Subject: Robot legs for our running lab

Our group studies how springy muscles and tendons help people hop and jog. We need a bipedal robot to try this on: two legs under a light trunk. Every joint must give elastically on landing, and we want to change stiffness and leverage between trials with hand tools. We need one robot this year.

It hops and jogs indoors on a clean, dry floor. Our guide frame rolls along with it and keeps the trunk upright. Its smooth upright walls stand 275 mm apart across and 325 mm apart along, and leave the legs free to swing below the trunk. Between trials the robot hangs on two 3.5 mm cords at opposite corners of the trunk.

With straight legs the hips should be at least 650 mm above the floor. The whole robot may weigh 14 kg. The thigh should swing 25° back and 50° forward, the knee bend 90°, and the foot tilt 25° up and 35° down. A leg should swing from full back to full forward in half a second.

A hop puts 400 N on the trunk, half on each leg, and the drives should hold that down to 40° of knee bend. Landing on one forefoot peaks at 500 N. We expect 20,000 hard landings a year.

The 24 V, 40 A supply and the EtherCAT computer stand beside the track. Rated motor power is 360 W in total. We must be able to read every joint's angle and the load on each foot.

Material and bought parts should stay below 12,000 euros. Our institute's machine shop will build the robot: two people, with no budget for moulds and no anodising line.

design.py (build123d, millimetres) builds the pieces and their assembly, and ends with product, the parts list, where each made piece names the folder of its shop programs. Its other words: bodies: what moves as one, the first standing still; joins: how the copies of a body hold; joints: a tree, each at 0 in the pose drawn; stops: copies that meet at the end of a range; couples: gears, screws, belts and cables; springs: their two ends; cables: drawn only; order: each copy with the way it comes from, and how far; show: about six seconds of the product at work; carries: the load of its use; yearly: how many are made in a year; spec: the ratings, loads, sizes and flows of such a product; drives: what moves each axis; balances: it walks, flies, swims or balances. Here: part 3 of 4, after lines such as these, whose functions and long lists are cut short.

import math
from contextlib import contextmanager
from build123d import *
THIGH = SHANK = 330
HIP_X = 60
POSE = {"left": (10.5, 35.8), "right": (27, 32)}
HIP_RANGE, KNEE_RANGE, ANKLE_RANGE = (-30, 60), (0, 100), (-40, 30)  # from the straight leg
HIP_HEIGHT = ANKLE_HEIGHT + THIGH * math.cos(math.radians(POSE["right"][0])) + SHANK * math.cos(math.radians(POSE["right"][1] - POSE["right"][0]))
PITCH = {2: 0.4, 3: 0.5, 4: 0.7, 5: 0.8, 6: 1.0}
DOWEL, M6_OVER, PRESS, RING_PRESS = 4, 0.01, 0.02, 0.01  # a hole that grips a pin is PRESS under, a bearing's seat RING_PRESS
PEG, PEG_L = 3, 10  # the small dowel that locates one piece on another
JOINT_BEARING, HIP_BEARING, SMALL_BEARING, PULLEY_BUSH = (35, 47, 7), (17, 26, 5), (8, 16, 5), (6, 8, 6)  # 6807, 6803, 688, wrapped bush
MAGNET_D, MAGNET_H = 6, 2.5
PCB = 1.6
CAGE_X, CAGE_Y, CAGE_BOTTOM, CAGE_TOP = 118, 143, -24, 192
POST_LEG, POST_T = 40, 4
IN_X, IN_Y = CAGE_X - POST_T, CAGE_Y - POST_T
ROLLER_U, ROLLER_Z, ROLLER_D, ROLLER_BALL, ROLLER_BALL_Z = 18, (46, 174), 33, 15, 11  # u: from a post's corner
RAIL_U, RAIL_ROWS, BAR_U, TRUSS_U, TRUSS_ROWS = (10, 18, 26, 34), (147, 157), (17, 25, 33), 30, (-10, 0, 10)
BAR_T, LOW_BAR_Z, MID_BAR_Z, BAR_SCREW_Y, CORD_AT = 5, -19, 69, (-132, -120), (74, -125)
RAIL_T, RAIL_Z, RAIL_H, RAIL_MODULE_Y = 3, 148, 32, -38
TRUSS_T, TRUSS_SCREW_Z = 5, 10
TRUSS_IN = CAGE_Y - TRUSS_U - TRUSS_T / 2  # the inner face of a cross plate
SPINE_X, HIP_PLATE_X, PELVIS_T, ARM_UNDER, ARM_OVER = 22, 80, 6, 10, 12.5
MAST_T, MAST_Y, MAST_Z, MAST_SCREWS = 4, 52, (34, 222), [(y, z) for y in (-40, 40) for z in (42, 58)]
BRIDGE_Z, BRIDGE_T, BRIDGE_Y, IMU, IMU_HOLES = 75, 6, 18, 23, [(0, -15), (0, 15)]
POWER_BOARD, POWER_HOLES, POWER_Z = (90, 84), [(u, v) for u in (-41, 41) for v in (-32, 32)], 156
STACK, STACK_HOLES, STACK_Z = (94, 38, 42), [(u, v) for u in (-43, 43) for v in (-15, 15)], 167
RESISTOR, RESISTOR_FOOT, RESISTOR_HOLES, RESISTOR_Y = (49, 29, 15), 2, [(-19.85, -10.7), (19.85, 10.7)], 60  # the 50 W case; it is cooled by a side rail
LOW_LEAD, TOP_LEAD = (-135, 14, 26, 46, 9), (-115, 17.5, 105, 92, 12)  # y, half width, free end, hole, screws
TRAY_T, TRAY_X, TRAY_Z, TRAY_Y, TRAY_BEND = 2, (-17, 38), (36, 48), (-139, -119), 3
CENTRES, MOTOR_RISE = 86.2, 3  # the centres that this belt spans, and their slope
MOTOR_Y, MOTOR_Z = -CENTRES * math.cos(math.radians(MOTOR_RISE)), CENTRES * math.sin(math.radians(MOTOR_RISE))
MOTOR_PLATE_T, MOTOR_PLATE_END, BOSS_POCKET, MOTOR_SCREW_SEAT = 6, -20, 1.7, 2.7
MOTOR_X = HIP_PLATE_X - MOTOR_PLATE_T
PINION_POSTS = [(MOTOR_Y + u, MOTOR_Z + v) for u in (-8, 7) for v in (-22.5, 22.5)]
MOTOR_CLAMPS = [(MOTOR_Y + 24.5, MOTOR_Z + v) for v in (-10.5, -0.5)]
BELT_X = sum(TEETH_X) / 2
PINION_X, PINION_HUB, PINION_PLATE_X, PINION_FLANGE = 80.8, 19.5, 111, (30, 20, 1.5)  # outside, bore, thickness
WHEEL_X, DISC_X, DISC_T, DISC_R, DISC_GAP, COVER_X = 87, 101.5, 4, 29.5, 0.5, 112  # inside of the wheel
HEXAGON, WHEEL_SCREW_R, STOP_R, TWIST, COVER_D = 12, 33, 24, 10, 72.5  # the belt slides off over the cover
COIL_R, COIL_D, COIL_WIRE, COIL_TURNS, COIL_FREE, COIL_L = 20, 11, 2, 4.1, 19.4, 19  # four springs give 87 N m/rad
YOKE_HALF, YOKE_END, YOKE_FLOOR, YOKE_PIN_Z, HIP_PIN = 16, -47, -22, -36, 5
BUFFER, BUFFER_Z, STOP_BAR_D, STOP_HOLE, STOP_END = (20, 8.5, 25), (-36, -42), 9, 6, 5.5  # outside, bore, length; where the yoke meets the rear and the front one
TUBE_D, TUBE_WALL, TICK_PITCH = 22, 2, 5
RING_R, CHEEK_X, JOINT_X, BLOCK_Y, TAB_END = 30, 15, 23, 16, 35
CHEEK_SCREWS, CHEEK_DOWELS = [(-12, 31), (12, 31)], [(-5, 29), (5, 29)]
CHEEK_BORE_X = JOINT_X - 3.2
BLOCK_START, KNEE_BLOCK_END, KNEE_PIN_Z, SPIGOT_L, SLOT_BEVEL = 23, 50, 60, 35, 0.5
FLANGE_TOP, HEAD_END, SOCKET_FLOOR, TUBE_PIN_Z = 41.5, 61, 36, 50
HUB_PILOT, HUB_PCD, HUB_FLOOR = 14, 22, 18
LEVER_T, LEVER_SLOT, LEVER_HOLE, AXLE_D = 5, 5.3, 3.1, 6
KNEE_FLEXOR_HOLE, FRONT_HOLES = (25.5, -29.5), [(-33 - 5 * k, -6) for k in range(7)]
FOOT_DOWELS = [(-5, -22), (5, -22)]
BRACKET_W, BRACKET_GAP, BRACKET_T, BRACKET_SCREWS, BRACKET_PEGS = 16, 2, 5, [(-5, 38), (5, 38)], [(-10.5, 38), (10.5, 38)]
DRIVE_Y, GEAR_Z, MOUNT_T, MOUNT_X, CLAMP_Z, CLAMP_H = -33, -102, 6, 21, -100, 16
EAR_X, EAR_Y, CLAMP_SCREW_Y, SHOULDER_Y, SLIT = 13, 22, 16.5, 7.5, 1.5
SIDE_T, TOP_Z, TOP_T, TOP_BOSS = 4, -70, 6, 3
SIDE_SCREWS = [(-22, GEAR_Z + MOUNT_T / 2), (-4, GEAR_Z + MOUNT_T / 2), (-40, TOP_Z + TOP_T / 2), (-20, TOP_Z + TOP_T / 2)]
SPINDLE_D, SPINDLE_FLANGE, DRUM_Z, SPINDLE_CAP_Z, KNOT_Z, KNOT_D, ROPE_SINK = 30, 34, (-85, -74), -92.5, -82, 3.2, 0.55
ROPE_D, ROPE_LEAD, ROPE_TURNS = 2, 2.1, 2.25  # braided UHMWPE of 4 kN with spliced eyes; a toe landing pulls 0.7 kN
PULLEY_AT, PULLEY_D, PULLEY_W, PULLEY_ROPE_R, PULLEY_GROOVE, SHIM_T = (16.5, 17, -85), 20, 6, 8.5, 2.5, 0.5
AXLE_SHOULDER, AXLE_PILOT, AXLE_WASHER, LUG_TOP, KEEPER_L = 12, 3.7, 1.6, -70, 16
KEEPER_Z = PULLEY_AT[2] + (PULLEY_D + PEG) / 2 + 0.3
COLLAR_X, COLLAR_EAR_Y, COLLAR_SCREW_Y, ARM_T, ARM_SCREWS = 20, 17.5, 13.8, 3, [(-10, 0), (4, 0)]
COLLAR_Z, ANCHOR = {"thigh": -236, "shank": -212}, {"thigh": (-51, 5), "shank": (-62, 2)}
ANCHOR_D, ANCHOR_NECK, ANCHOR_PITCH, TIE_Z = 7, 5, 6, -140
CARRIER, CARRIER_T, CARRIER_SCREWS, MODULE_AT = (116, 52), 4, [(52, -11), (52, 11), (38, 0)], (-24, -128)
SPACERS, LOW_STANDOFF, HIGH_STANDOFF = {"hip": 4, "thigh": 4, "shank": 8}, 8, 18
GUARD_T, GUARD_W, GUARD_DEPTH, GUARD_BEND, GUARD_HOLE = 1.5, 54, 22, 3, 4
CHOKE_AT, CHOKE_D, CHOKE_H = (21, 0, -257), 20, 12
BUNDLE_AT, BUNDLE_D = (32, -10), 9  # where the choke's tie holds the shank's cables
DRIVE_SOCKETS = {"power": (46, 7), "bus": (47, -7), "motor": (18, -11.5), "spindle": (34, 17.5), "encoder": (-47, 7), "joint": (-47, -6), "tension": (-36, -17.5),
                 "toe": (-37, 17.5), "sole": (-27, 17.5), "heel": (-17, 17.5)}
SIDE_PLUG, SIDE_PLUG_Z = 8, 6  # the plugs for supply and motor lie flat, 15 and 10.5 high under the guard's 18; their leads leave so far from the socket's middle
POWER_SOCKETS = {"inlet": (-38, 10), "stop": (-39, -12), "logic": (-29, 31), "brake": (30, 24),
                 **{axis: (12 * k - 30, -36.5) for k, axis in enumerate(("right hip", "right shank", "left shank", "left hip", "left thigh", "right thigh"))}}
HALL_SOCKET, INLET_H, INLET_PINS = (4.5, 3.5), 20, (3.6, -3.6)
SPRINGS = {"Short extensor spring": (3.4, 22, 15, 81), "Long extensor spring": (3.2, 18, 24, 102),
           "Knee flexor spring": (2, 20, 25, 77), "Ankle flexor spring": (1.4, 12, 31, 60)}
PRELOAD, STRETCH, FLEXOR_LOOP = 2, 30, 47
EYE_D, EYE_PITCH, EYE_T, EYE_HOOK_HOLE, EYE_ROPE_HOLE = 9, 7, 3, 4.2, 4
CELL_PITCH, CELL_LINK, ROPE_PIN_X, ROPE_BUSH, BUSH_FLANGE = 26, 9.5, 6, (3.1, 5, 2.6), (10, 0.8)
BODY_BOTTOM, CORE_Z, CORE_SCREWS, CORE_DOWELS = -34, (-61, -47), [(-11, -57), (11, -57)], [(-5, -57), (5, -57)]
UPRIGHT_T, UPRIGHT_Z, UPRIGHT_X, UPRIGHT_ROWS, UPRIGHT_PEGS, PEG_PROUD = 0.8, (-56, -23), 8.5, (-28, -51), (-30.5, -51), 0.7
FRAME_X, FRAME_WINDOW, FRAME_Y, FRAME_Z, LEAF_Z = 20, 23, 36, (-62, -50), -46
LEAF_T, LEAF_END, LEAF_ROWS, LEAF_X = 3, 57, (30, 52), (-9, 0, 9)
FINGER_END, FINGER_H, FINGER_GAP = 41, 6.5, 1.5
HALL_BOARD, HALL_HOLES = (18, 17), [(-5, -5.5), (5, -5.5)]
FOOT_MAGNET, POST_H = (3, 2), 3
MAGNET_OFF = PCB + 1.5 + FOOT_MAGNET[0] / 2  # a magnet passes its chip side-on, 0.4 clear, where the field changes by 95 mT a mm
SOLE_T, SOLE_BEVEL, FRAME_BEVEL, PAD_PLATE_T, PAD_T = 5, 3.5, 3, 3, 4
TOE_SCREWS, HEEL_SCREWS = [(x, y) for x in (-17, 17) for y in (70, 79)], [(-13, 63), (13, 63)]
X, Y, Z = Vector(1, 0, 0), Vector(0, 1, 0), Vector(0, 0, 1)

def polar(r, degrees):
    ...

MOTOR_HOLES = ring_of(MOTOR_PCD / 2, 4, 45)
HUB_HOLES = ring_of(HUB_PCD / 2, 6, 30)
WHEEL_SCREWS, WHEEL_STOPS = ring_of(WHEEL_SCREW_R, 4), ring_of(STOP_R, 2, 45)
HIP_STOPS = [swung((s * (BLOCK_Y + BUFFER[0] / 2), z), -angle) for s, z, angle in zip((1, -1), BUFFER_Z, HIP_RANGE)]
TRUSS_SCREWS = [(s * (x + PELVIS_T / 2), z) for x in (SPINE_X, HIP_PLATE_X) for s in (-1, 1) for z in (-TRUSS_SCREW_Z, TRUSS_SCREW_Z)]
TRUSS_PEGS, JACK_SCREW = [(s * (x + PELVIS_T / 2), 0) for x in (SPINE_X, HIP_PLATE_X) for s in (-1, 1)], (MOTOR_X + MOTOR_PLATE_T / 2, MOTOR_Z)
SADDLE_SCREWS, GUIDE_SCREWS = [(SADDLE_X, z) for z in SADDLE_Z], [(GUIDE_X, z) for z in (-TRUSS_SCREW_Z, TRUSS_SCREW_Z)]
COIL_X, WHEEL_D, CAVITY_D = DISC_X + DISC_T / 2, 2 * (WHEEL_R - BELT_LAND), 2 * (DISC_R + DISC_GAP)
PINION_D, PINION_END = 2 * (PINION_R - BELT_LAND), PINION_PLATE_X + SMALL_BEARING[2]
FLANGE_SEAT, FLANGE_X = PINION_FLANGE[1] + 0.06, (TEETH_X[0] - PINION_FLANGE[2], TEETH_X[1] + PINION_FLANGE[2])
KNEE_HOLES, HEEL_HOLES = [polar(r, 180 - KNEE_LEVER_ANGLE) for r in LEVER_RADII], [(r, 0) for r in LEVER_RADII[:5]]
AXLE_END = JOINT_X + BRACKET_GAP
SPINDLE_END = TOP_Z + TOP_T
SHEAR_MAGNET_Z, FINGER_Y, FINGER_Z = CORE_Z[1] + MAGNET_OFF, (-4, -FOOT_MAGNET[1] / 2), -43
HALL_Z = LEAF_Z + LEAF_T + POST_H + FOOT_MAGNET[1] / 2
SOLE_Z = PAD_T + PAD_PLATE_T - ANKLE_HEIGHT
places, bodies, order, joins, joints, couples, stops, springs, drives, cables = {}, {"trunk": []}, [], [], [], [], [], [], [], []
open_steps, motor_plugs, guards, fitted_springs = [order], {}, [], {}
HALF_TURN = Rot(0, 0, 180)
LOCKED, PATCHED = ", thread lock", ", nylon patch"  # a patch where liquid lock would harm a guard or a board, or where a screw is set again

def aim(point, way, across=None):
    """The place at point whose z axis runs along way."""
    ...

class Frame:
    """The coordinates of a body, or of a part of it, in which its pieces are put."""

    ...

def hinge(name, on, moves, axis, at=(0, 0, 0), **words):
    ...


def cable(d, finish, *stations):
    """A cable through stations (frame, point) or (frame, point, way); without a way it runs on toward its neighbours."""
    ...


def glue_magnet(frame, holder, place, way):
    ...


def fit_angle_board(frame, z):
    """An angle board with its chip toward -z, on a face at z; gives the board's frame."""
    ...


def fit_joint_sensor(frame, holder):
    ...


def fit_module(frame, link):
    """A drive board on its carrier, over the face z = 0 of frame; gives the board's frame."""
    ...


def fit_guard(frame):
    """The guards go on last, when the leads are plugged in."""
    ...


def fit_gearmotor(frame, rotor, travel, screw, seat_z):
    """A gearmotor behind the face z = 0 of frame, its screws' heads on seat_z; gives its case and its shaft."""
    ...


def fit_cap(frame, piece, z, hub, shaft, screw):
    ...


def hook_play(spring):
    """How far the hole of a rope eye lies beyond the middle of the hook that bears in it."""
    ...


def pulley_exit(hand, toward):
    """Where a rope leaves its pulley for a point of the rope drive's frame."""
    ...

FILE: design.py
class Leg:
    def __init__(self, side):
        self.side, self.s = side, 1 if side == "left" else -1
        self.hip_angle, self.knee_angle = POSE[side]
        self.pelvis = trunk.sub(Location() if side == "left" else HALF_TURN)  # the pelvis is the same turned half round
        self.thigh = trunk.sub(Pos(self.s * HIP_X, 0, 0) * Rot(-self.hip_angle, 0, 0), f"{side} thigh")
        self.knee = self.thigh.sub(Pos(0, 0, -THIGH))
        self.shank = self.knee.sub(Rot(self.knee_angle, 0, 0), f"{side} shank")
        self.ankle = self.shank.sub(Pos(0, 0, -SHANK))
        self.foot = self.ankle.sub(Rot(self.hip_angle - self.knee_angle, 0, 0), f"{side} foot")
        self.axis = self.pelvis.sub(aim((0, 0, 0), X, -Y))  # z along the hip axis, x toward the pinion
        self.shaft = self.axis.sub(Rot(0, 0, -self.s * self.hip_angle), self.thigh.body)
        self.wheel = self.shaft.sub(body=f"{side} hip wheel")
        self.belt = self.axis.sub(Rot(0, 0, -MOTOR_RISE))
        self.pinion = self.belt.sub(Pos(CENTRES, 0, 0), f"{side} hip pinion")
        self.unit = {"thigh": self.thigh.sub(HALF_TURN), "shank": self.shank}
        self.boards, self.sensors, self.motors, self.spindles, self.ranges, self.hall = {}, {}, {}, {}, {}, []
        for name, on, moves, axis, limits, posed in (("hip", trunk, self.thigh.sub(body=self.wheel.body), -X, HIP_RANGE, self.hip_angle), ("knee", self.thigh, self.shank, X, KNEE_RANGE, self.knee_angle),
                                                     ("ankle", self.shank, self.foot, -X, ANKLE_RANGE, self.knee_angle - self.hip_angle)):
            self.ranges[name] = [round(v - posed, 1) for v in limits]
            hinge(f"{side} {name}", on, moves, axis, range=self.ranges[name])

    def stop(self, name, end, *between):
        stops.append({"joint": f"{self.side} {name}", "at": self.ranges[name][end], "between": list(between)})

    def fit_spine(self):
        pelvis, thigh = self.pelvis, self.thigh
        with pelvis.group(X, 160):
            spine = pelvis.put("Spine plate")
            ring = self.axis.bearing(6803, Pos(0, 0, SPINE_X + 1), Z, inner_body=thigh.body)
            self.sensors["hip"] = fit_joint_sensor(pelvis.sub(aim((SPINE_X, 0, 0), -X, Z) * HALF_TURN), spine)
            for s in (-1, 1):
                pelvis.pegs(spine, [(SPINE_X + PELVIS_T / 2, s * TRUSS_IN, 0)], Y * s, PEG_L - TRUSS_T)
        with pelvis.group(X, 120):
            shaft = self.shaft.put("Hip shaft")
            glue_magnet(self.shaft, shaft, Pos(0, 0, SPINE_X - BRACKET_GAP), -Z)
            self.yoke = thigh.put("Hip yoke", Location() if self.s > 0 else HALF_TURN, X * self.s, 80)
            pin = thigh.put("Hip pin", aim((0, 0, 0), Y), -Y, 50)
        for end, at in enumerate(HIP_STOPS):
            stop = trunk.sub(aim((0, *at), X * self.s))
            with stop.group(Z):
                bar = stop.put("Stop bar")
                buffer = stop.put("Hip buffer", Pos(0, 0, HIP_X - BUFFER[2] / 2), Z)
            joins.append([buffer, bar, "press"])
            self.stop("hip", end, self.yoke, buffer)
        with pelvis.group(X, 200):
            plate = pelvis.put("Hip plate")
            outer = self.axis.bearing(6803, Pos(0, 0, HIP_PLATE_X), -Z, inner_body=thigh.body)
            for s in (-1, 1):
                pelvis.pegs(plate, [(HIP_PLATE_X + PELVIS_T / 2, s * TRUSS_IN, 0)], Y * s, PEG_L - TRUSS_T)
        joins.extend([[ring, shaft, "press"], [outer, shaft, "press"], [pin, self.yoke, "press"], [pin, shaft, "press"]])
        self.shaft_name = shaft

    def fit_cross_plate(self):
        pelvis, face = self.pelvis, -TRUSS_IN - TRUSS_T
        with pelvis.group(-Y, 60):
            pelvis.put("Cross plate")
            pelvis.put("Motor saddle", way=Y, travel=30)
            pelvis.put("Lead guide", way=Y, travel=30)
            pelvis.screws("M3x10", [(x, face, z) for x, z in SADDLE_SCREWS + GUIDE_SCREWS], -Y)

    def fit_hip_drive(self):
        side, pelvis, shaft, wheel, pinion = self.side, self.pelvis, self.shaft, self.wheel, self.pinion
        with pelvis.group(path=[pelvis.way(Z * 32), pelvis.way(X * 200)]):  # the same way out changes a motor
            pelvis.put("Hip motor plate")
            self.motors["hip"] = fit_gearmotor(pelvis.sub(aim((MOTOR_X, MOTOR_Y, MOTOR_Z), X, Z)), pinion.sub(Pos(0, 0, MOTOR_X)), 40, "M3x6", MOTOR_SCREW_SEAT)
        shaft.put("Hip spacer", Pos(0, 0, HIP_PLATE_X + HIP_BEARING[2]), Z)
        with wheel.group(Z):
            toothed = wheel.put("Hip wheel")
            ring = wheel.bearing(6803, Pos(0, 0, WHEEL_X), -Z, inner_body=shaft.body)
            pins = wheel.row("Dowel 4x10", [(*p, DISC_X + DISC_T - 5) for p in WHEEL_STOPS], Z)
        disc = shaft.put("Coupling disc", way=Z)
        windows = [wheel.sub(Rot(0, 0, 90 * k)) for k in range(4)]
        wheel.step(coils := [f.name("Coupling spring", aim((COIL_R, -COIL_L / 2, COIL_X), Y)) for f in windows], Z)
        for coil, f in zip(coils, windows):
            springs.append({"copy": coil, "from": [wheel.body, f.point(COIL_R, -COIL_L / 2, COIL_X)], "to": [shaft.body, f.point(COIL_R, COIL_L / 2, COIL_X)], "window": True})
        with wheel.group(Z):
            wheel.put("Wheel cover")
            wheel.bearing(688, Pos(0, 0, COVER_X - SMALL_BEARING[2]), Z, inner_body=shaft.body)  # held between the shaft's shoulder and the washer
        wheel.screws("M3x8", [(*p, COVER_X) for p in WHEEL_SCREWS], Z, PATCHED)  # the cover is opened between trials
        shaft.put("Washer M4", Pos(0, 0, COVER_X), Z)
        shaft.screws("M4x8", [(0, 0, COVER_X + 0.8)], Z, PATCHED)
        with pinion.group(Z):  # flanges and bearing are pressed on at the bench; pinion, belt and plate then slide on together
            small = pinion.put("Hip pinion")
            flanges = [pinion.put("Pinion flange", Pos(0, 0, FLANGE_X[0]), -Z)]
            belt = self.belt.put("Hip belt", Pos(0, 0, BELT_X), Z)
            flanges.append(pinion.put("Pinion flange", aim((0, 0, FLANGE_X[1]), -Z), Z))
            with pelvis.group(X):
                pelvis.put("Pinion plate")
                steady = self.belt.bearing(688, Pos(CENTRES, 0, PINION_PLATE_X), Z, inner_body=pinion.body)
        fit_cap(pinion, "Pinion cap", PINION_X, small, self.motors["hip"][1], "M3x14")
        pelvis.screws("M3x16", [(JACK_SCREW[0], -TRUSS_IN - TRUSS_T, JACK_SCREW[1])], -Y, PATCHED)  # draws the belt tight
        for y, z in PINION_POSTS:  # each post goes in from the side, and its screw at once
            if upper := z > MOTOR_Z:
                pelvis.put(f"Spacer M3x{PELVIS_T}", aim((HIP_PLATE_X, y, z), X), Z, 30)
            pelvis.put("Spacer M3x25", aim((HIP_PLATE_X + PELVIS_T, y, z), X), Z if upper else -Z, 30)
            pelvis.screws("M3x40", [(PINION_END, y, z)], X, PATCHED)
        pelvis.screws("M3x12", [(HIP_PLATE_X + PELVIS_T, y, z) for y, z in MOTOR_CLAMPS], X, PATCHED)
        joins.extend([[p, toothed, "press"] for p in pins] + [[ring, self.shaft_name, "press"]] + [[r, small, "press"] for r in flanges + [steady]])
        # The motor turns the wheel, and the thigh follows it through the springs of the coupling
        hinge(f"{side} hip coupling", wheel, shaft, Z, (0, 0, COIL_X), range=[-TWIST, TWIST], lifted=True)
        hinge(f"{side} hip pinion", pelvis, pinion, Z, (0, 0, BELT_X))
        stops.extend({"joint": f"{side} hip coupling", "at": a, "between": [pins[0], disc]} for a in (-TWIST, TWIST))
        couples.append({"follows": f"{side} hip pinion", "drive": f"{side} hip", "between": [small, toothed], "belt": belt})
        drives.append({"joint": f"{side} hip", "by": self.motors["hip"], "rated": 8.5, "peak": 15, "speed": 340})

    def fit_rope_drive(self, link, tube):
        """Mount, gearmotor, spindle, cage, pulley, collar, arms and module of one link."""
        unit = self.unit[link]
        joint = f"{self.side} {'knee' if link == 'thigh' else 'ankle'}"
        spindle = self.spindles[link] = unit.sub(Pos(0, DRIVE_Y, 0), f"{joint} spindle")
        hand = X * self.s  # the legs' ropes mirror each other
        pulley = unit.sub(aim(hand * PULLEY_AT[0] + Vector(0, *PULLEY_AT[1:]), hand), f"{joint} pulley")
        mount = unit.put("Motor mount", way=Z, travel=110)
        unit.screws("M4x25", [(-EAR_X, CLAMP_SCREW_Y, CLAMP_Z)], -X)
        collar = unit.sub(Pos(0, 0, COLLAR_Z[link]))
        joins.extend([[mount, tube, "clamp"], [collar.put("Lower collar", way=-Z, travel=120), tube, "clamp"]])
        collar.screws("M3x25", [(-EAR_X, COLLAR_SCREW_Y, 0)], -X)
        self.motors[link] = fit_gearmotor(unit.sub(Pos(0, DRIVE_Y, GEAR_Z)), spindle.sub(Pos(0, 0, GEAR_Z)), 220, "M3x10", MOUNT_T)
        with spindle.group(Z):  # the cage top's bearing is pressed on at the bench, so that no force goes through the gearhead
            drum = spindle.put("Rope spindle")
            with unit.group(Z):
                unit.put("Cage top")
                joins.append([unit.bearing(688, Pos(0, DRIVE_Y, TOP_Z), -Z, inner_body=spindle.body), drum, "press"])
            glue_magnet(spindle, drum, Pos(0, 0, SPINDLE_END - MAGNET_H), Z)
            self.sensors[link + " spindle"] = fit_angle_board(unit.sub(Pos(0, DRIVE_Y, 0)), TOP_Z + TOP_T + TOP_BOSS)
        fit_cap(spindle, "Spindle cap", SPINDLE_CAP_Z, drum, self.motors[link][1], "M3x14 12.9")
        axle, half = pulley.sub(body=unit.body), PULLEY_W / 2
        keeper = unit.put(f"Dowel {PEG}x{KEEPER_L}", aim(hand * (PULLEY_AT[0] + half + SHIM_T - KEEPER_L / 2) + Vector(0, PULLEY_AT[1], KEEPER_Z), hand), hand, 30)
        axle.row("Pulley shim", [(0, 0, -half - SHIM_T)], Z)
        with axle.group(Z, 40):
            sheave = pulley.put("Rope pulley")
            joins.extend([[pulley.put("Pulley bush", Pos(0, 0, -half), -Z, 20), sheave, "press"], [keeper, mount, "press"]])
        axle.row("Washer M6", [(0, 0, AXLE_SHOULDER - AXLE_PILOT - half - SHIM_T - AXLE_WASHER)], Z)
        axle.row("Pulley axle" + LOCKED, [(0, 0, -half - SHIM_T - AXLE_PILOT)], Z, 40)
        for s in (-1, 1):
            unit.put("Thigh cage side" if link == "thigh" else "Cage side", Pos(s * (MOUNT_X + SIDE_T / 2), 0, 0), X * s, 30)
            unit.screws("M3x10", [(s * (MOUNT_X + SIDE_T), y, z) for y, z in SIDE_SCREWS], X * s)
        for s in (-1, 1):
            arm = "Inner thigh arm" if (self.side, link, s) == ("left", "thigh", 1) else f"{link.capitalize()} arm"
            collar.put(arm, Pos(s * (COLLAR_X + ARM_T / 2), 0, 0), X * s, 30)
            if s < 0:
                collar.put("Anchor bar", aim((0, *ANCHOR[link]), X), X, 60)
            collar.screws("M3x8", [(s * (COLLAR_X + ARM_T), y, z) for y, z in ARM_SCREWS + [ANCHOR[link]]], X * s)
        joins.append([unit.put(f"{link.capitalize()} motor tie", Pos(0, 0, TIE_Z), in_place="tied"), tube, "tie"])
        if link == "thigh":
            choke = self.thigh.sub(Pos(0, 0, CHOKE_AT[2]) * Rot(0, 90 - 90 * self.s, 0))
            held = choke.put("Motor choke", Pos(*CHOKE_AT[:2], 0), X)
            tie = choke.put("Choke tie", in_place="tied")
            joins.extend([[tie, tube, "tie"], [tie, held, "tie"]])
        out = X * (self.s if link == "shank" else -self.s)
        self.boards[link] = fit_module(unit.sub(aim(out * (MOUNT_X + SIDE_T) + Vector(0, *MODULE_AT), out, Z)), link)
        hinge(f"{joint} spindle", unit, spindle, Z, (0, 0, KNOT_Z))
        hinge(f"{joint} pulley", unit, pulley, Z)

    def pin_tube(self, frame, socket, tube, z, way=X, length=30):
        pin = frame.put(f"Dowel 4x{length}", aim((0, 0, z), way), way, 50)
        joins.extend([[socket, tube, "glue"], [pin, socket, "press"]])

    def fit_thigh(self):
        with self.thigh.group(-Z, 60):
            tube = self.thigh.put("Thigh tube")
            self.fit_rope_drive("thigh", tube)
            self.knee_head = self.knee.put("Knee head", way=-Z)
            self.pin_tube(self.knee, self.knee_head, tube, TUBE_PIN_Z)
        self.pin_tube(self.thigh, self.yoke, tube, YOKE_PIN_Z, Y)

    def fit_dowels(self, frame, part, way):
        joins.extend([pin, part, "press"] for pin in frame.row("Dowel 4x45", [(0, y, way * z) for y, z in CHEEK_DOWELS], X, 60))

    def close_joint(self, name, fork, inner, lever, moving, head):
        """Cheeks with their bearings on the shank, hubs on the inner body, and the angle sensor outside."""
        turn = Rot(180, 0, 0) if name == "knee" else Location()
        for flip in (Location(), HALF_TURN):
            cheek, hub = fork.sub(turn * flip), inner.sub(flip * aim((0, 0, 0), X, Y))
            with cheek.group(X, 40):
                cheek.put("Joint cheek")
                ring = cheek.bearing(6807, aim((JOINT_X - JOINT_BEARING[2], 0, 0), X), X, inner_body=inner.body)
            cheek.screws("M3x10", [(CHEEK_BORE_X, y, z) for y, z in CHEEK_SCREWS], X)
            joins.append([ring, hub.put("Joint hub", way=Z, travel=40), "press"])
            hub.screws("M3x10", [(*p, HUB_FLOOR) for p in HUB_HOLES], Z)
        out = moving.sub(aim((0, 0, 0), X * self.s))
        with out.group(Z, 50):
            axle = out.put("Magnet axle")
            glue_magnet(out, axle, Pos(0, 0, AXLE_END - MAGNET_H), Z)
        joins.append([axle, lever, "press"])
        self.sensors[name] = fit_joint_sensor((self.knee if name == "knee" else self.ankle).sub(aim((self.s * JOINT_X, 0, 0), X * self.s, Y * self.s)), head)
        self.stop(name, 1, lever, head)

    def fit_shank(self):
        shank, ankle = self.shank, self.ankle
        with shank.group(-Z, 120):
            tube = shank.put("Shank tube")
            self.fit_rope_drive("shank", tube)
            self.ankle_block = ankle.put("Ankle block", way=-Z)
            self.pin_tube(ankle, self.ankle_block, tube, TUBE_PIN_Z)
            self.fit_dowels(ankle, self.ankle_block, 1)
            self.pin_tube(shank, upper := shank.put("Knee block", way=Z), tube, -KNEE_PIN_Z, length=TUBE_D)
            lever = shank.put("Knee lever", way=Z)
            self.fit_dowels(shank, upper, -1)
        self.close_joint("knee", shank, self.knee, lever, shank, self.knee_head)

    def fit_hall_board(self, frame):
        frame.put("Hall board", way=Z, travel=20)
        frame.screws("M2x5", [(*p, PCB) for p in HALL_HOLES], Z)
        self.hall.append(frame)

    def fit_foot(self):
        foot, leaf_top = self.foot, LEAF_Z + LEAF_T
        with foot.group(-Z, 80):
            core = foot.put("Foot core")
            self.fit_hall_board(foot.sub(Pos(0, -HALL_HOLES[0][1], CORE_Z[1])))
            ends = [foot.sub(HALF_TURN), foot]

            def hang_leaf(end, row, holder):
                end.pegs(holder, [(0, BLOCK_Y, UPRIGHT_PEGS[row])], Y, PEG_L - UPRIGHT_T - PEG_PROUD)
                end.screws("M4x8", [(x, BLOCK_Y + UPRIGHT_T, UPRIGHT_ROWS[row]) for x in (-UPRIGHT_X, UPRIGHT_X)], Y)

            for end in ends:
                end.put("Upright leaf", Pos(0, BLOCK_Y + UPRIGHT_T, 0), Y, 20)
                hang_leaf(end, 1, core)
            with foot.group(Z):
                body = foot.put("Ankle body")
                joins.append([foot.put("Shear magnet", aim((0, FINGER_Y[1], SHEAR_MAGNET_Z), Y), Y, 20), body, "glue"])
            for end in ends:
                hang_leaf(end, 0, body)
            foot.put("Foot frame", way=-Z, travel=40)
            joins.extend([pin, core, "press"] for pin in foot.row("Dowel 4x40", [(0, y, z) for y, z in CORE_DOWELS], X, 60))
            for s in (-1, 1):
                foot.screws("M3x12", [(s * FRAME_X, y, z) for y, z in CORE_SCREWS], X * s)
            for end, name, screws in zip(ends, ("Toe", "Heel"), (TOE_SCREWS, HEEL_SCREWS)):
                with end.group(Y, 80):
                    end.put(f"{name} bracket")
                    with end.group(-Z, 20):
                        plate = end.put(f"{name} plate")
                        joins.append([end.put(f"{name} pad", way=-Z, travel=20), plate, "glue"])
                    end.screws("M3x8", [(x, y, SOLE_Z + SOLE_T) for x, y in screws], Z)
                    leaf = end.put("Flat leaf", way=Z, travel=20)
                    end.screws("M3x10", [(x, LEAF_ROWS[1], leaf_top) for x in LEAF_X], Z)
                with end.group(X, 50):
                    end.put("Leaf clamp")
                    self.fit_hall_board(end.sub(aim((0, FINGER_END, HALL_Z - HALL_HOLES[0][1]), Y, -X)))
                end.screws("M3x16", [(x, LEAF_ROWS[0], leaf_top + FINGER_H) for x in LEAF_X], Z)
                post = end.put("Magnet post", Pos(0, FINGER_END + MAGNET_OFF, leaf_top), Z, 30)
                joins.extend([[post, leaf, "glue"], [end.put("Leaf magnet", Pos(0, FINGER_END + MAGNET_OFF, leaf_top + POST_H), Z, 30), post, "glue"]])
            lever = foot.put("Ankle lever", way=Z)
            joins.extend([pin, body, "press"] for pin in foot.row("Dowel 4x28", [(0, y, z) for y, z in FOOT_DOWELS], X, 50))
        self.close_joint("ankle", self.ankle, foot, lever, foot, self.ankle_block)

    @staticmethod
    def fit_rope_pin(pin):
        face = ROPE_PIN_X - ROPE_BUSH[2] - BUSH_FLANGE[1]
        with pin.group(-X, 30):
            pin.put("Rope pin", aim((0, 0, 0), X, Y))
            pin.put("Rope bush", aim((-face, 0, 0), -X), X, 30)
        pin.row("Rope bush", [(face, 0, 0)], X)
        pin.put("Rope pin clip", aim((ROPE_PIN_X + 0.025, 0, 0), X, Y), -Y, 15)

    def hang_tendon(self, name, joint, lever, hole, axis, far):
        """A pin in a lever's hole that turns with its rope; gives a frame with z along the rope, which runs straight to the point far."""
        pin = lever.sub(Pos(0, *hole), f"{self.side} {joint} {name}")
        self.fit_rope_pin(pin)
        # A taut rope keeps pointing at its pulley or anchor, within a few degrees of one direction in the link above
        ratio = TENDON_RATIO.get((joint, name), -1)
        hinge(pin.body, lever, pin, axis, range=sorted(round(ratio * v, 1) for v in self.ranges[joint]))
        couples.append({"follows": pin.body, "drive": f"{self.side} {joint}", "ratio": ratio, "cable": True})
        toward = (Vector(far) - pin.plane.origin).normalized()
        return Frame(pin.body, aim(pin.point(0, 0, 0), toward, X - toward * toward.X))

    def tie_loop(self, lever, hole, tendon, z):
        for s in (-1, 1):
            start = Vector(lever.point(s * (LEVER_T + ROPE_BUSH[2]) / 2, *hole)) + Vector(tendon.way(Z)) * (ROPE_BUSH[1] + ROPE_D) / 2
            cable(ROPE_D, ROPE, (lever, tuple(lever.plane.to_local_coords(start))), (tendon, (s * 1.1, 0, z - 3)))

    def fit_extensor(self, name, link, lever, hole, axis, spring, start, sensor):
        """Spindle, rope, pulley, spring, tension sensor and rope loop, in a row."""
        unit, joint, spindle = self.unit[link], f"{self.side} {name}", self.spindles[link]
        leaves = pulley_exit(self.s, unit.plane.to_local_coords(Vector(lever.point(0, *hole))))
        tendon = self.hang_tendon("tendon", name, lever, hole, axis, unit.point(*leaves))
        wire, outside, _, free = SPRINGS[spring]
        fitted_springs[spring] = (*SPRINGS[spring], length := free + PRELOAD)
        play, end = hook_play(spring), start + length
        low, high = start - play - EYE_PITCH, end + play + EYE_PITCH
        if sensor:
            middle = low - CELL_LINK - CELL_PITCH / 2
            tendon.put("Tension sensor", Pos(0, 0, middle), X * self.s, 80)
            self.sensors[name + " tension"] = tendon.sub(Pos(0, 0, middle))
            for s in (-1, 1):
                cable(ROPE_D, ROPE, (tendon, (s * 1.1, 0, middle + CELL_PITCH / 2 + 2.2)), (tendon, (s * 1.1, 0, low - 3)))
        self.tie_loop(lever, hole, tendon, middle - CELL_PITCH / 2 if sensor else low)
        out = tendon.plane.to_local_coords(tendon.plane.origin + Vector(unit.way(Y)))
        tendon.step(eyes := [tendon.name("Rope eye", Pos(0, 0, start - play)), tendon.name("Rope eye", Pos(0, 0, end + play) * Rot(180, 0, 0))], out, 60)
        coil = tendon.put(spring, Pos(0, 0, start), out, 60)
        joins.extend([eye, coil, "linked"] for eye in eyes)
        springs.append({"copy": coil, "from": [tendon.body, tendon.point(0, 0, start)], "to": [tendon.body, tendon.point(0, 0, end)]})
        # The cord that limits the stretch runs from eye to eye, and lies in a slack helix inside the coils
        hook, r = 0.9 * (outside - wire), outside / 2 - wire - 0.65 * ROPE_D
        body = length - 2 * hook
        quarters = round(math.sqrt((body + STRETCH - PRELOAD) ** 2 - body ** 2) / (math.pi * r / 2))
        helix = [(tendon, (*polar(r, 45 + 90 * k), start + hook + body * k / quarters), (*polar(math.pi * r / 2, 135 + 90 * k), body / quarters)) for k in range(quarters + 1)]
        last = Vector(polar(4.4, 45 + 90 * quarters))
        cable(ROPE_D, ROPE, (tendon, (EYE_T / 2 + 0.5, 0, low)), (tendon, (*polar(4.4, 45), start), Z), *helix, (tendon, tuple(last + Z * end), Z), (tendon, (math.copysign(EYE_T / 2 + 0.5, last.X), 0, high)))
        x, y, z = PULLEY_AT
        wind = (SPINDLE_D + ROPE_D) / 2 + 0.05
        angles = [(k / 4, -90 + self.s * 90 * k) for k in range(int(4 * ROPE_TURNS) + 1)]
        turns = [(spindle, (*polar(wind, a), KNOT_Z + n * ROPE_LEAD), Vector(*polar(1, a + self.s * 90))) for n, a in angles]
        down = unit.plane.to_local_coords(unit.plane.origin - Vector(tendon.way(Z)))
        cable(ROPE_D, ROPE, *turns, (unit, (self.s * x, y, z + PULLEY_ROPE_R + 0.05), Y), (unit, tuple(leaves), down), (tendon, (0, 0, high + 3), -Z))
        gearing = math.hypot(*hole) / wind  # at the lever's full arm; toward the range's ends it falls to 0.55 at the knee and 0.8 at the ankle
        couples.append({"follows": f"{joint} spindle", "drive": tendon.body, "ratio": round(self.s * gearing / TENDON_RATIO.get((name, "tendon"), -1), 2), "cable": True})
        # The rope only extends the joint; the flexor spring and the robot's weight flex it, as far as the lever's stop
        drives.append({"joint": joint, "by": self.motors[link], "rated": round(2.9 * gearing), "peak": round(5.8 * gearing), "speed": round(1020 / gearing, -1)})

    def hook_flexor(self, spring, link, frame, start, far):
        unit, piece = self.unit[link], spring if self.side == "left" else "Right " + spring.lower()
        end = (Vector(far) - frame.plane.origin).length + (ANCHOR_NECK + SPRINGS[spring][0]) / 2
        fitted_springs[piece] = (*SPRINGS[spring], round(end - start, 2))
        coil = frame.put(piece, Pos(0, 0, start) * Rot(0, 0, 90), frame.plane.to_local_coords(frame.plane.origin - Vector(unit.way(Y))), 60)
        springs.append({"copy": coil, "from": [frame.body, frame.point(0, 0, start)], "to": [unit.body, frame.point(0, 0, end)]})
        return coil

    def anchor(self, link, groove):
        return self.unit[link].point(groove * ANCHOR_PITCH, ANCHOR[link][0], COLLAR_Z[link] + ANCHOR[link][1])

    def fit_knee_flexor(self):
        """It is hooked on the inner bush of its pin, and bends the hanging knee 37 degrees"""
        pin, far = self.shank.sub(Pos(0, *KNEE_FLEXOR_HOLE)), self.anchor("thigh", self.s)
        self.fit_rope_pin(pin)
        bush = Vector(pin.point(-self.s * (LEVER_T + ROPE_BUSH[2] + 0.2) / 2, 0, 0))
        toward = (Vector(far) - bush).normalized()
        self.hook_flexor("Knee flexor spring", "thigh", Frame(pin.body, aim(bush, toward, X - toward * toward.X)), -(ROPE_BUSH[1] + SPRINGS["Knee flexor spring"][0]) / 2, far)

    def fit_ankle_flexor(self):
        """Its loop is as long on both legs, and leaves it stretched when the toe is fully up."""
        far, hole, at = self.anchor("shank", -self.s), FRONT_HOLES[1], FLEXOR_LOOP - hook_play("Ankle flexor spring")
        tendon = self.hang_tendon("flexor", "ankle", self.foot, hole, -X, far)
        self.tie_loop(self.foot, hole, tendon, at - EYE_PITCH)
        eye = tendon.put("Rope eye", Pos(0, 0, at) * Rot(0, 0, 90), -Y, 60)
        joins.append([eye, self.hook_flexor("Ankle flexor spring", "shank", tendon, FLEXOR_LOOP, far), "linked"])

    def fit_tendons(self):
        left = self.side == "left"
        self.fit_extensor("knee", "thigh", self.shank, KNEE_HOLES[5], X, *(("Short extensor spring", 61) if left else ("Long extensor spring", 28)), left)
        self.fit_extensor("ankle", "shank", self.foot, HEEL_HOLES[4], -X, "Short extensor spring", 66, left)
        self.fit_knee_flexor()
        self.fit_ankle_flexor()


def fit_bars(end):
    low, mid = LOW_BAR_Z, MID_BAR_Z
    at_spines = [(s * (SPINE_X + PELVIS_T / 2), y) for s in (-1, 1) for y in BAR_SCREW_Y]
    end.put("Lower bar", Pos(0, 0, low), -Y, 60)
    end.screws("M3x14", [(*p, low - BAR_T / 2 - ARM_UNDER) for p in at_spines], -Z)
    with end.group(-Y, 60):
        end.put("Middle bar", Pos(0, 0, mid))
        if end is trunk:
            for piece, plate, s in (("Lower lead plate", LOW_LEAD, 1), ("Upper lead plate", TOP_LEAD, -1)):
                end.put(piece, way=Z * -s)
                end.screws("M3x10", [(x, plate[0], mid + s * BAR_T / 2) for x in (-plate[4], plate[4])], Z * s)
            end.put("Cable tray", way=-Z)
            end.screws("M3x8", [(x, LOW_LEAD[0], LOW_LEAD[2] - TRAY_T) for x in (-LOW_LEAD[4], LOW_LEAD[4])], -Z)
    end.screws("M3x10", [(*p, mid + BAR_T / 2) for p in at_spines], Z)


def fit_post(sx, sy):
    post = trunk.sub(Pos(sx * CAGE_X, sy * CAGE_Y, 0) * Rot(0, 0, {(-1, -1): 0, (1, -1): 90, (1, 1): 180, (-1, 1): 270}[sx, sy]))
    with trunk.group(Vector(sx, sy, 0).normalized(), 80):
        post.put("Corner post")
        faces = [([along * ROLLER_U + Z * z for z in ROLLER_Z], out) for along, out in ((X, -Y), (Y, -X))]
        for at, out in faces:
            post.row("Roller washer", [p - out * POST_T for p in at], -out, 40)
        for at, out in faces:
            for p in at:
                post.step([post.name(piece, aim(p, out)) for piece in ("Ball roller", "Roller ball")], out, 30)
            post.row("Roller nut" + LOCKED, [p - out * (POST_T + 1.6) for p in at], -out, 40)
    rows = [(u, z) for u in BAR_U for z in (LOW_BAR_Z, MID_BAR_Z)]
    trunk.screws("M3x10", [(sx * (CAGE_X - u), sy * CAGE_Y, z) for u, z in rows], Y * sy)
    trunk.screws("M3x10", [(sx * CAGE_X, sy * (CAGE_Y - u), z) for u, z in rows + [(TRUSS_U, z) for z in TRUSS_ROWS]], X * sx)


def screw_rail(sx, sy):
    trunk.screws("M3x8", [(sx * CAGE_X, sy * (CAGE_Y - u), RAIL_ROWS[0]) for u in RAIL_U], X * sx)


def fit_rail(leg):
    s = leg.s
    with trunk.group(Y, 300):
        trunk.put("Side rail", Pos(s * (IN_X - RAIL_T / 2), 0, 0))
        leg.boards["hip"] = fit_module(trunk.sub(aim((s * (IN_X - RAIL_T), RAIL_MODULE_Y, RAIL_Z), X * -s, Y)), "hip")
        if s > 0:
            resistor.put("Brake resistor", way=Z, travel=30)
            resistor.screws("M3x5", [(*p, RESISTOR_FOOT) for p in RESISTOR_HOLES], Z)
    screw_rail(s, -1)


def fit_masts():
    inner = SPINE_X - MAST_T
    with trunk.group(Z, 220):
        trunk.put("Mast bridge", Pos(0, 0, BRIDGE_Z))
        trunk.put("Inertial unit", Pos(0, 0, BRIDGE_Z + BRIDGE_T / 2), Z)
        trunk.screws("M3x8", [(*p, BRIDGE_Z + BRIDGE_T / 2 + 2) for p in IMU_HOLES], Z)
        for s in (-1, 1):
            with trunk.group(X * s):
                mast = trunk.put("Mast", Pos(s * (inner + MAST_T / 2), 0, 0))
                joins.append([trunk.put("Tether tie", Pos(s * (inner + MAST_T / 2), 5 - MAST_Y, MAST_Z[1] - 5) * Rot(0, 90 + 90 * s, 0), in_place="tied"), mast, "tie"])
                if s < 0:
                    bus_stack.put("Bus stack", way=Z)
                    trunk.screws("M3x8", [(-inner, u, STACK_Z + v) for u, v in STACK_HOLES], X)
                else:
                    power_board.row("Standoff M3x8", [(*p, -LOW_STANDOFF) for p in POWER_HOLES], Z)
                    with power_board.group(Z):
                        board = power_board.put("Power board")
                        joins.append([power_board.put("Supply inlet", Pos(*POWER_SOCKETS["inlet"], PCB), Z), board, "solder"])
                    power_board.screws("M3x6", [(*p, PCB) for p in POWER_HOLES], Z, PATCHED)
            trunk.screws("M3x10", [(s * SPINE_X, y, BRIDGE_Z) for y in (-BRIDGE_Y, BRIDGE_Y)], X * s)
    for s in (-1, 1):
        trunk.screws("M3x10", [(s * (SPINE_X + PELVIS_T), y, z) for y, z in MAST_SCREWS], X * s)


ROPE, TENDON_RATIO = "#c8b45a plastic", {("knee", "tendon"): -0.94}
trunk = Frame("trunk", Pos(0, 0, HIP_HEIGHT))
power_board = trunk.sub(aim((SPINE_X + LOW_STANDOFF, 0, POWER_Z), X, Y))
resistor = trunk.sub(aim((IN_X - RAIL_T, RESISTOR_Y, RAIL_Z), -X, Y))
bus_stack = trunk.sub(aim((-SPINE_X, 0, STACK_Z), -X, Y))
legs = [Leg("left"), Leg("right")]
for leg in legs:
    leg.fit_spine()
for leg in legs:
    leg.fit_cross_plate()
for leg in legs:
    leg.pelvis.screws("M3x10", [(x, -TRUSS_IN - TRUSS_T, z) for x, z in TRUSS_SCREWS], -Y)
for leg in legs:
    leg.fit_hip_drive()
fit_masts()
for end in (trunk, trunk.sub(HALF_TURN)):
    fit_bars(end)
for leg in legs:
    fit_post(leg.s, -1)
    fit_rail(leg)
    fit_post(leg.s, 1)
    screw_rail(leg.s, 1)
for leg in legs:
    leg.fit_thigh()
    leg.fit_shank()
    leg.fit_foot()
    leg.fit_tendons()
for guard in guards:
    fit_guard(guard)


# ---------------------------------------------------------------- cables

RED, BLACK, GREY_BLUE, GREY, WHITE, ORANGE, TIE = "#b01e1e plastic", "black plastic", "#77829b plastic", "#8b8d92 plastic", "white plastic", "#d9772e plastic", "#c8c8c8 plastic"

FEED = (("power", 2.4, RED, -2, (2, 1.4)), ("power", 2.4, BLACK, 2, (2, -1.4)), ("bus", 4.6, GREY_BLUE, 0, (-1.8, 0)))  # socket, d, colour, pin, place in the bundle
MOTOR_LEADS = (("motor", 2, RED, -2, (1.4, 1.1)), ("motor", 2, BLACK, 2, (1.4, -1.1)), ("encoder", 3, GREY, 0, (-1.3, 0)))
WRAP_D = 11


def along(frame, *points):
    return [(frame, p) for p in points]


def strand(route, offset):
    """The stations of one lead in a bundle that follows route."""
    points, stations, across = [Vector(frame.point(*p)) for frame, p in route], [], Vector(1, -1, 0.2)
    for k, (frame, _) in enumerate(route):
        way = (points[min(k + 1, len(points) - 1)] - points[max(k - 1, 0)]).normalized()
        across = (across - way * across.dot(way)).normalized()
        stations.append((frame, tuple(frame.plane.to_local_coords(points[k] + across * offset[0] + way.cross(across) * offset[1]))))
    return stations


def leaving(stations):
    """The same stations, run the other way."""
    return [(s[0], s[1], *(-Vector(w) for w in s[2:])) for s in reversed(stations)]


def into(frame, x, y, z, run=14):
    """A lead that comes straight down into a socket."""
    return [(frame, (x, y, z + run)), (frame, (x, y, z), -Z)]


def into_module(leg, link, socket, end, pin=0):
    """A lead that comes in under the guard at its upper (1) or lower (-1) end; the hip's board has no guard."""
    board, (x, y) = leg.boards[link], DRIVE_SOCKETS[socket]
    if socket == "power":
        return [(board, (x + SIDE_PLUG + 8, y + pin, SIDE_PLUG_Z + 1)), *[(board, (x + u, y + pin, SIDE_PLUG_Z), -X) for u in (SIDE_PLUG, 0)]]
    if socket == "motor":
        lane, z = 1.3 - GUARD_W / 2, SIDE_PLUG_Z + 0.6 * (pin + 2)  # along the guard's wall, one lead over the other
        return [(board, (-61, lane, z), X)] * (link != "hip") + [(board, (x + pin - 7, lane, z), X), *[(board, (x + pin, y - v, SIDE_PLUG_Z), Y) for v in (SIDE_PLUG, 0)]]
    y += pin
    if link == "hip":
        return into(board, x, y, PCB + 5)
    lane = max(-11, min(11, y)) - 5 * (end < 0 and x > 40)
    over = [(board, (x + 16 * end, (y + lane) / 2, 15.5), X * -end)] if 58 - end * x > 26 else []
    return [(board, (end * 61, lane, 14.5), X * -end), *over, (board, (x, y, PCB + 5), (-end, 0, -1.5))]


def from_bus(end, level, side):
    at = Vector(end * STACK[0] / 2 - end, 4.5 * side, (13, 30)[level])
    return [(bus_stack, tuple(at), X * end), (bus_stack, tuple(at + Vector(16 * end, 14, 0)), Y)]


def tie_round(route, k):
    """A white cable tie round a bundle at one of its stations."""
    frame, here = route[k][0], Vector(route[k][1])
    way = frame.plane.to_local_coords(frame.plane.origin + (Vector(route[k + 1][0].point(*route[k + 1][1])) - Vector(route[k - 1][0].point(*route[k - 1][1]))).normalized())
    cable(BUNDLE_D + 1.5, TIE, *[(frame, tuple(here + way * s), way) for s in (-1.5, 1.5)])


def feed(leg, link, supply_way, bus_way, route, wraps=(), ties=()):
    """Red, black and bus cable from the trunk to a drive board, in black wrap between some of route's stations and tied at others."""
    x, y = POWER_SOCKETS[f"{leg.side} {link}"]
    for socket, d, colour, pin, offset in FEED:
        start = bus_way if socket == "bus" else leaving(into(power_board, x + pin, y, PCB + 5)) + (strand(supply_way, offset) if len(supply_way) > 1 else supply_way)
        cable(d, colour, *start, *(strand(route, offset) if route else []), *into_module(leg, link, socket, 1, pin))
    for first, last in wraps:
        cable(WRAP_D, "black rubber", *route[first:last + 1])
    for k in ties:
        tie_round(route, k)


def wire_feeds(left, right):
    # Each bundle hangs in a loose bow over its hip, which pays out what the hip's range takes: 15 mm beside the shaft, 50 mm round the wheel
    inner = ((38, -30, 72), (48, -50, 50), (40, -36, 26), (36, -24, 4))
    outer = ((88, 56, 92), (88, 92, 84), (92, 100, 54), (95, 72, 36), (95, 54, 16), (96, 55, -16))
    front, rear = along(trunk, (52, -58, 96), (25, -96, 94), (-20, -94, 92)), along(trunk, (46, 55, 98), (10, 72, 92), (-28, 55, 90))

    def past_knee(leg):
        return [(leg.thigh, (leg.s * 36, -8, -200)), (leg.thigh, (leg.s * BUNDLE_AT[0], BUNDLE_AT[1], CHOKE_AT[2])), (leg.thigh, (leg.s * 45, -18, -295)),
                (leg.shank, (leg.s * 52, -3, -5)), (leg.shank, (leg.s * 56, -10, -32))]

    feed(left, "shank", along(trunk, (48, -16, 96)), from_bus(-1, 0, 1) + along(trunk, (-15, -72, 110), (24, -55, 96)),
         along(left.pelvis, *inner) + along(left.thigh, (-24, -4, -45), (-25.5, -2, -68), (-34, -6, -90), (-31, -10, -106), (-14, -15, -115), (0, -17.5, -117), (16, -14, -125), (28, -11, -152))
         + past_knee(left), ((0, 4), (7, 9), (15, 16)), (12, 14))
    feed(left, "thigh", along(trunk, (62, 36, 106)), from_bus(1, 0, 1) + along(trunk, (-10, 78, 115), (55, 50, 104)),
         along(left.pelvis, *outer) + along(left.thigh, (44, 31, -46)), ((3, 6),))
    feed(right, "shank", front + along(trunk, (-52, -62, 98)), from_bus(-1, 1, 1) + along(trunk, (-50, -96, 150), (-44, -84, 118), (-60, -56, 104)),
         along(right.pelvis, *outer) + along(right.thigh, (-34, -22, -72), (-27, -22, -112), (-26, -16, -160)) + past_knee(right), ((3, 6), (11, 12)), (7, 9))
    feed(right, "thigh", rear, from_bus(1, 1, 1) + along(trunk, (-46, 52, 108)),
         along(right.pelvis, *inner) + along(right.thigh, (22.5, 20, -22), (23, 6, -42), (26, 7, -56), (33, 9, -70), (34, 34, -100), (22, 54, -116), (0, 59, -118), (-28, 61, -112), (-40, 61, -90), (-45, 57, -66), (-45, 40, -55)), ((0, 8),))
    feed(left, "hip", along(trunk, (62, 20, 124), (82, 44, 136)), from_bus(1, 0, -1) + along(trunk, (0, 80, 140), (58, 58, 142)), [])
    feed(right, "hip", along(trunk, (40, -62, 104), (0, -74, 102), (-52, -30, 112), (-74, 34, 132), (-84, 44, 150)), from_bus(1, 1, -1) + along(trunk, (-66, 40, 132)), [])


def wire_motor(leg, link, route):
    plug = motor_plugs[leg.motors[link][0]]
    for socket, d, colour, pin, offset in MOTOR_LEADS:
        start, end = leaving(into_module(leg, link, socket, -1, pin)), into(plug, 2 * pin, 0, 0, 9)
        if link == "thigh" and socket == "motor":
            choke = leg.thigh.sub(Pos(leg.s * CHOKE_AT[0], *CHOKE_AT[1:]))
            cable(d, colour, *start, (leg.thigh, (leg.s * 42, 16 + pin, -228)), (choke, (leg.s * 6, 1.5 * pin, CHOKE_H / 2 - 1), -Z))
            cable(d, colour, (choke, (1.5 * pin, 8, 4), Y), (leg.thigh, (leg.s * 16, 27 - pin, -254)), *end)
        else:
            cable(d, colour, *start, *strand(route, offset), *end)


def from_angle_board(board):
    return [(board, (0, 0, -3), -Z)]


def wire_leg(leg):
    s, thigh, shank, ankle, foot, pelvis = leg.s, leg.thigh, leg.shank, leg.ankle, leg.foot, leg.pelvis
    over = along(trunk, (76, -52, 176), (60, -70, 140), (58, -76, 96), (38, -78, 46)) if s > 0 else along(trunk, (-78, -46, 112), (-64, 10, 104), (-62, 62, 74), (-38, 78, 46))
    wire_motor(leg, "hip", over + along(pelvis, (-20, -78, 38), (-54, -76, 36), (-71, -82, 18)))
    wire_motor(leg, "thigh", along(thigh, (s * 40, 34, -222), (s * 22, 36, -249)))
    wire_motor(leg, "shank", along(shank, (s * 42, -38, -214), (s * 22, -36, -240)))
    cable(2.5, GREY, *from_angle_board(leg.sensors["hip"]), *along(trunk, (s * 3, -12, 18), (s * 6, -40, 60), (s * 12, -66, 84), (s * 50, -80, 118)), *into_module(leg, "hip", "joint", 0))
    cable(2.5, GREY_BLUE, *from_angle_board(leg.sensors["knee"]), *along(thigh, (s * 42, -4, -312), (s * 40, -8, -270), (s * 46, 10, -225)), *into_module(leg, "thigh", "joint", -1))
    cable(2.5, GREY_BLUE, *from_angle_board(leg.sensors["ankle"]), *along(shank, (s * 41, 0, -312), (s * 30, -4, -265), (s * 44, -16, -218)), *into_module(leg, "shank", "joint", -1))
    for link, frame in (("thigh", thigh), ("shank", shank)):
        y = DRIVE_Y if link == "shank" else -DRIVE_Y
        cable(2.5, GREY_BLUE, *from_angle_board(leg.sensors[link + " spindle"]), *along(frame, (s * 10, y, -48), (s * 27, 0.9 * y, -53), (s * 42, 0.7 * y, -56)), *into_module(leg, link, "spindle", 1))
    ways = {"sole": (10, [(16, -29, -27), (21, -12, -37), (17, 7, -42)]), "toe": (7, [(11, -33, -20), (17, -42, -25)]),
            "heel": (-8, [(-14, -29, -26), (-22, 0, -39), (-20, 34, -33)])}
    for (socket, (x, way)), board in zip(ways.items(), leg.hall):
        loop = [(s * u + x / 5, v + x / 6, z - x / 6) for u, v, z in ((44, -6, -206), (28, 16, -224), (13, 18, -244), (20, 0, -256))]  # slack for the ankle
        down = along(shank, *loop, (x + s * 8, -19, -268)) + along(ankle, (x, -20, 34), (x, -27, 8))
        cable(1.6, ORANGE, (board, (HALL_SOCKET[0] + 2, HALL_SOCKET[1], PCB + 2), X), *reversed(down + along(foot, *way)), *into_module(leg, "shank", socket, -1))
    if "knee tension" in leg.sensors:
        coil = [(k, polar(22, 180 - 90 * k), polar(1, 90 - 90 * k)) for k in range(7)]  # the lead's spare length lies coiled on the guard
        spare = [(thigh, (63.2 + 0.5 * k, 9 + y, z - 149), (0, *way)) for k, (y, z), way in coil]
        loops = {"knee": ("thigh", along(thigh, (20, -66, -300), (44, -40, -316), (62, -24, -300), (64, -18, -270), (66, -14, -200)) + spare + along(thigh, (65, 32, -190), (56, 24, -208))),
                 "ankle": ("shank", along(shank, (26, 40, -332), (47, 28, -328), (60, 10, -326), (54, -7, -321), (45, -14, -300), (42, -8, -264), (54, -10, -222)))}
        for joint, (link, loop) in loops.items():
            cable(1.8, WHITE, (leg.sensors[joint + " tension"], (5.5, 0, 0), (1, 0, -0.6)), *loop, *into_module(leg, link, "tension", -1))


def wire_trunk():
    for s, top in ((-1, (-99, -125, 288)), (1, (107, 125, 319))):  # the catch cords, each with a knot under its bar
        cable(8, "#e0a83c plastic", *along(trunk, *[(s * CORD_AT[0], -s * CORD_AT[1], MID_BAR_Z - BAR_T / 2 - drop) for drop in (0, 8)]))
        cable(3.5, "#e0a83c plastic", (trunk, (s * CORD_AT[0], -s * CORD_AT[1], MID_BAR_Z - BAR_T / 2), Z), (trunk, (s * (CORD_AT[0] + 1.5), -s * CORD_AT[1], MID_BAR_Z + 16)), (trunk, top))
    loop = along(trunk, (64, 135, -53), (62, 129.6, -24), (62, 130, -17), (62, 135, -15.5), (62, 140, -17), (62, 140.4, -24), (64, 135.5, -53))
    cable(1.5, "#e0a83c plastic", *loop)  # a loop and a link for a two-joint spring hang on the rear bar; none is hooked in
    cable(2.5, "#3a342c paint", *along(trunk, (64, 135, -52), (64, 135, -88)))
    x, y = POWER_SOCKETS["brake"]
    for s in (-1, 1):
        tag = RESISTOR[0] / 2 + 9
        cable(2.4, RED, *leaving(into(power_board, x + 2 * s, y, PCB + 5)), (resistor, (s * (tag + 4), -14, 32)), (resistor, (s * tag, 0, RESISTOR[2] / 2 + 1), -Z))
    tether = along(trunk, (97, -56, 279), (62, -56, 266), (29, -56, 247), (14, -56, 222), (14, -57, 195), (14, -58, 166))
    cable(8, "#8a8f9c plastic", *tether)
    for socket, d, colour, pin, offset, low in (("inlet", 3, RED, INLET_PINS[0], (1.7, 0.6), 0), ("inlet", 3, BLACK, INLET_PINS[1], (-1.7, 0.6), -6), ("stop", 2.2, GREY, 0, (0, -2.2), -16)):
        x, y = POWER_SOCKETS[socket]
        cable(d, colour, *strand(tether, offset), *along(trunk, (24, -66, 146 + low), (60, -62, 154 + low)), *into(power_board, x, y + pin, PCB + (INLET_H - 1 if pin else 5), 12))
    cable(7, "#b5ae98 plastic", *along(trunk, (139, -52, 275), (85, -54, 262), (29, -62, 247), (-6, -60, 236), (-14, -55, 217), (-11, -28, 200), (-9, 30, 204), (-14, 70, 198)),
          (bus_stack, (STACK[0] / 2 + 18, -12, 10), Y), (bus_stack, (STACK[0] / 2 - 1, 0, 18), -X))
    x, y = POWER_SOCKETS["logic"]
    for colour, pin in ((RED, -1), (BLACK, 1)):
        cable(1.6, colour, *leaving(into(power_board, x + pin, y, PCB + 5)), *along(trunk, (42, -60 + pin, 192), (0, -70 + pin, 188), (-34, -62 + pin, 174)), (bus_stack, (1 - STACK[0] / 2, pin - 4, 13), X))
    cable(2.5, GREY, (trunk, (0, 1 - IMU / 2, BRIDGE_Z + 20), -Y), *along(trunk, (-2, -50, 112), (-30, -68, 140)), (bus_stack, (1 - STACK[0] / 2, -4.5, 30), X))


wire_feeds(*legs)
for leg in legs:
    wire_leg(leg)
wire_trunk()


# ---------------------------------------------------------------- the list of pieces

def made(material, finish, *names, **words):
    return {n: {"folder": n.lower().replace(" ", "_"), "material": material, "finish": finish, **words} for n in names}


def bought(name, finish, material, grams, **words):
    return {"bought": name, "finish": finish, "material": material, "grams": grams, **words}


def thread(male, m, start, end):
    return {"male": male, "d": m, "pitch": PITCH[m], "from": list(start), "to": list(end)}


GEARMOTOR = "planetary gear motor 32 mm, brushed, 24 V 60 W, 51:1, 170 rpm, 3 N m, with 3.3 V incremental encoder and suppression capacitors"
ROLLER = "ball castor with stem 15, M6 x 12, cup 33, nylon ball"
BEARING_6807 = "thin section ball bearing 6807-2RS, 35 x 47 x 7, 4.1 kN"
pieces = {
    **made("aluminium 6061-T6", "aluminium", "Corner post", "Lower bar", "Middle bar", "Cross plate", "Spine plate", "Hip plate", "Pinion plate", "Motor saddle", "Lead guide", "Side rail",
           "Mast bridge", "Lower lead plate", "Upper lead plate", "Thigh tube", "Shank tube", "Sensor bracket", "Cage side", "Thigh cage side", "Cage top", "Pinion flange", "Magnet axle",
           "Hip motor plate", "Magnet post"),
    **made("aluminium 7075-T6", "aluminium", "Hip yoke", "Hip wheel", "Wheel cover", "Coupling disc", "Hip pinion", "Knee head", "Knee block", "Ankle block", "Joint cheek", "Joint hub",
           "Knee lever", "Ankle lever", "Motor mount", "Rope spindle", "Rope pulley", "Lower collar", "Thigh arm", "Shank arm", "Ankle body", "Foot core", "Foot frame", "Leaf clamp",
           "Toe bracket", "Heel bracket", "Toe plate", "Heel plate", "Mast", "Board carrier", "Inner thigh arm", "Stop bar", "Pinion cap", "Spindle cap"),
    **made("aluminium 5052-H32", "aluminium", "Cable tray"),
    **made("stainless steel 303", "stainless steel", "Hip shaft", "Hip spacer", "Anchor bar", "Rope bush"),
    **made("stainless steel 304", "stainless steel", "Rope eye"),
    **made("spring steel", "blackened steel", "Upright leaf", "Flat leaf", "Coupling spring", *fitted_springs),
    **made("rubber", "#9a8a3c rubber", "Toe pad", "Heel pad"),  # cast polyurethane sheet
    **made("PC", "clear", "Board guard"),
    **made("FR4", "#14502d plastic", "Drive board", "Power board", "Angle board", "Hall board"),
    "Gearmotor": bought(GEARMOTOR, "black paint", "steel", 462, threads=[thread(False, 3, (*p, 0), (*p, -5)) for p in MOTOR_HOLES]),
    "Gearmotor shaft": bought(GEARMOTOR, "steel", "steel", 6),
    "Hip belt": bought("timing belt AT5, 20 wide, endless, 340 long, 68 teeth, polyurethane with steel cords", "#aaa678 rubber", "rubber", 23, flexible=True),
    "Ball roller": bought(ROLLER, "zinc steel", "zinc steel", 58, threads=[thread(True, 6, (0, 0, 0), (0, 0, -12))]),
    "Roller ball": bought(ROLLER, "#d8d8cc plastic", "PA6", 2),
    "Roller washer": bought("large washer ISO7093 M6, 18 x 1.6", "zinc steel", "zinc steel", 2.8),
    "Roller nut" + LOCKED: {"bought": "ISO4032 M6", "finish": "zinc steel"},
    "Bearing 6807 outer ring": bought(BEARING_6807, "steel", "bearing steel", 8.5),
    "Bearing 6807 inner ring": bought(BEARING_6807, "steel", "bearing steel", 10.5),
    "Bearing 6807 seals": bought(BEARING_6807, "black plastic", "steel balls between rubber seals", 9),
    **{f"Bearing {n} {ring} ring": {"bought": f"BEARING {n}"} for n in (6803, 688) for ring in ("outer", "inner")},
    **{n: {"bought": "ISO4762 " + n.split()[1].strip(","), "finish": "zinc steel"} for n in places if n.startswith("Screw ")},
    "Screw M3x14 12.9" + LOCKED: {"bought": "ISO4762 M3x14 12.9", "finish": "blackened steel"},
    **{f"Dowel {d}x{n}": bought(f"hardened dowel pin ISO 8734, {d} m6 x {n}", "steel", "steel", round(0.0061 * d * d * n, 1))
       for d, lengths in ((PEG, (PEG_L, KEEPER_L)), (DOWEL, (10, 22, 28, 30, 40, 45))) for n in lengths},
    "Hip pin": bought("hardened dowel pin ISO 8734, 5 m6 x 32", "steel", "steel", 4.9),
    **{f"Standoff M3x{n}": bought(f"male-female hexagon standoff M3 x {n} + 6, 5.5 across flats, {metal}", metal, metal, grams,
                                  threads=[thread(True, 3, (0, 0, 0), (0, 0, -6)), thread(False, 3, (0, 0, n), (0, 0, n - 6))])
       for n, metal, grams in ((8, "aluminium", 0.6), (18, "aluminium", 1.3))},
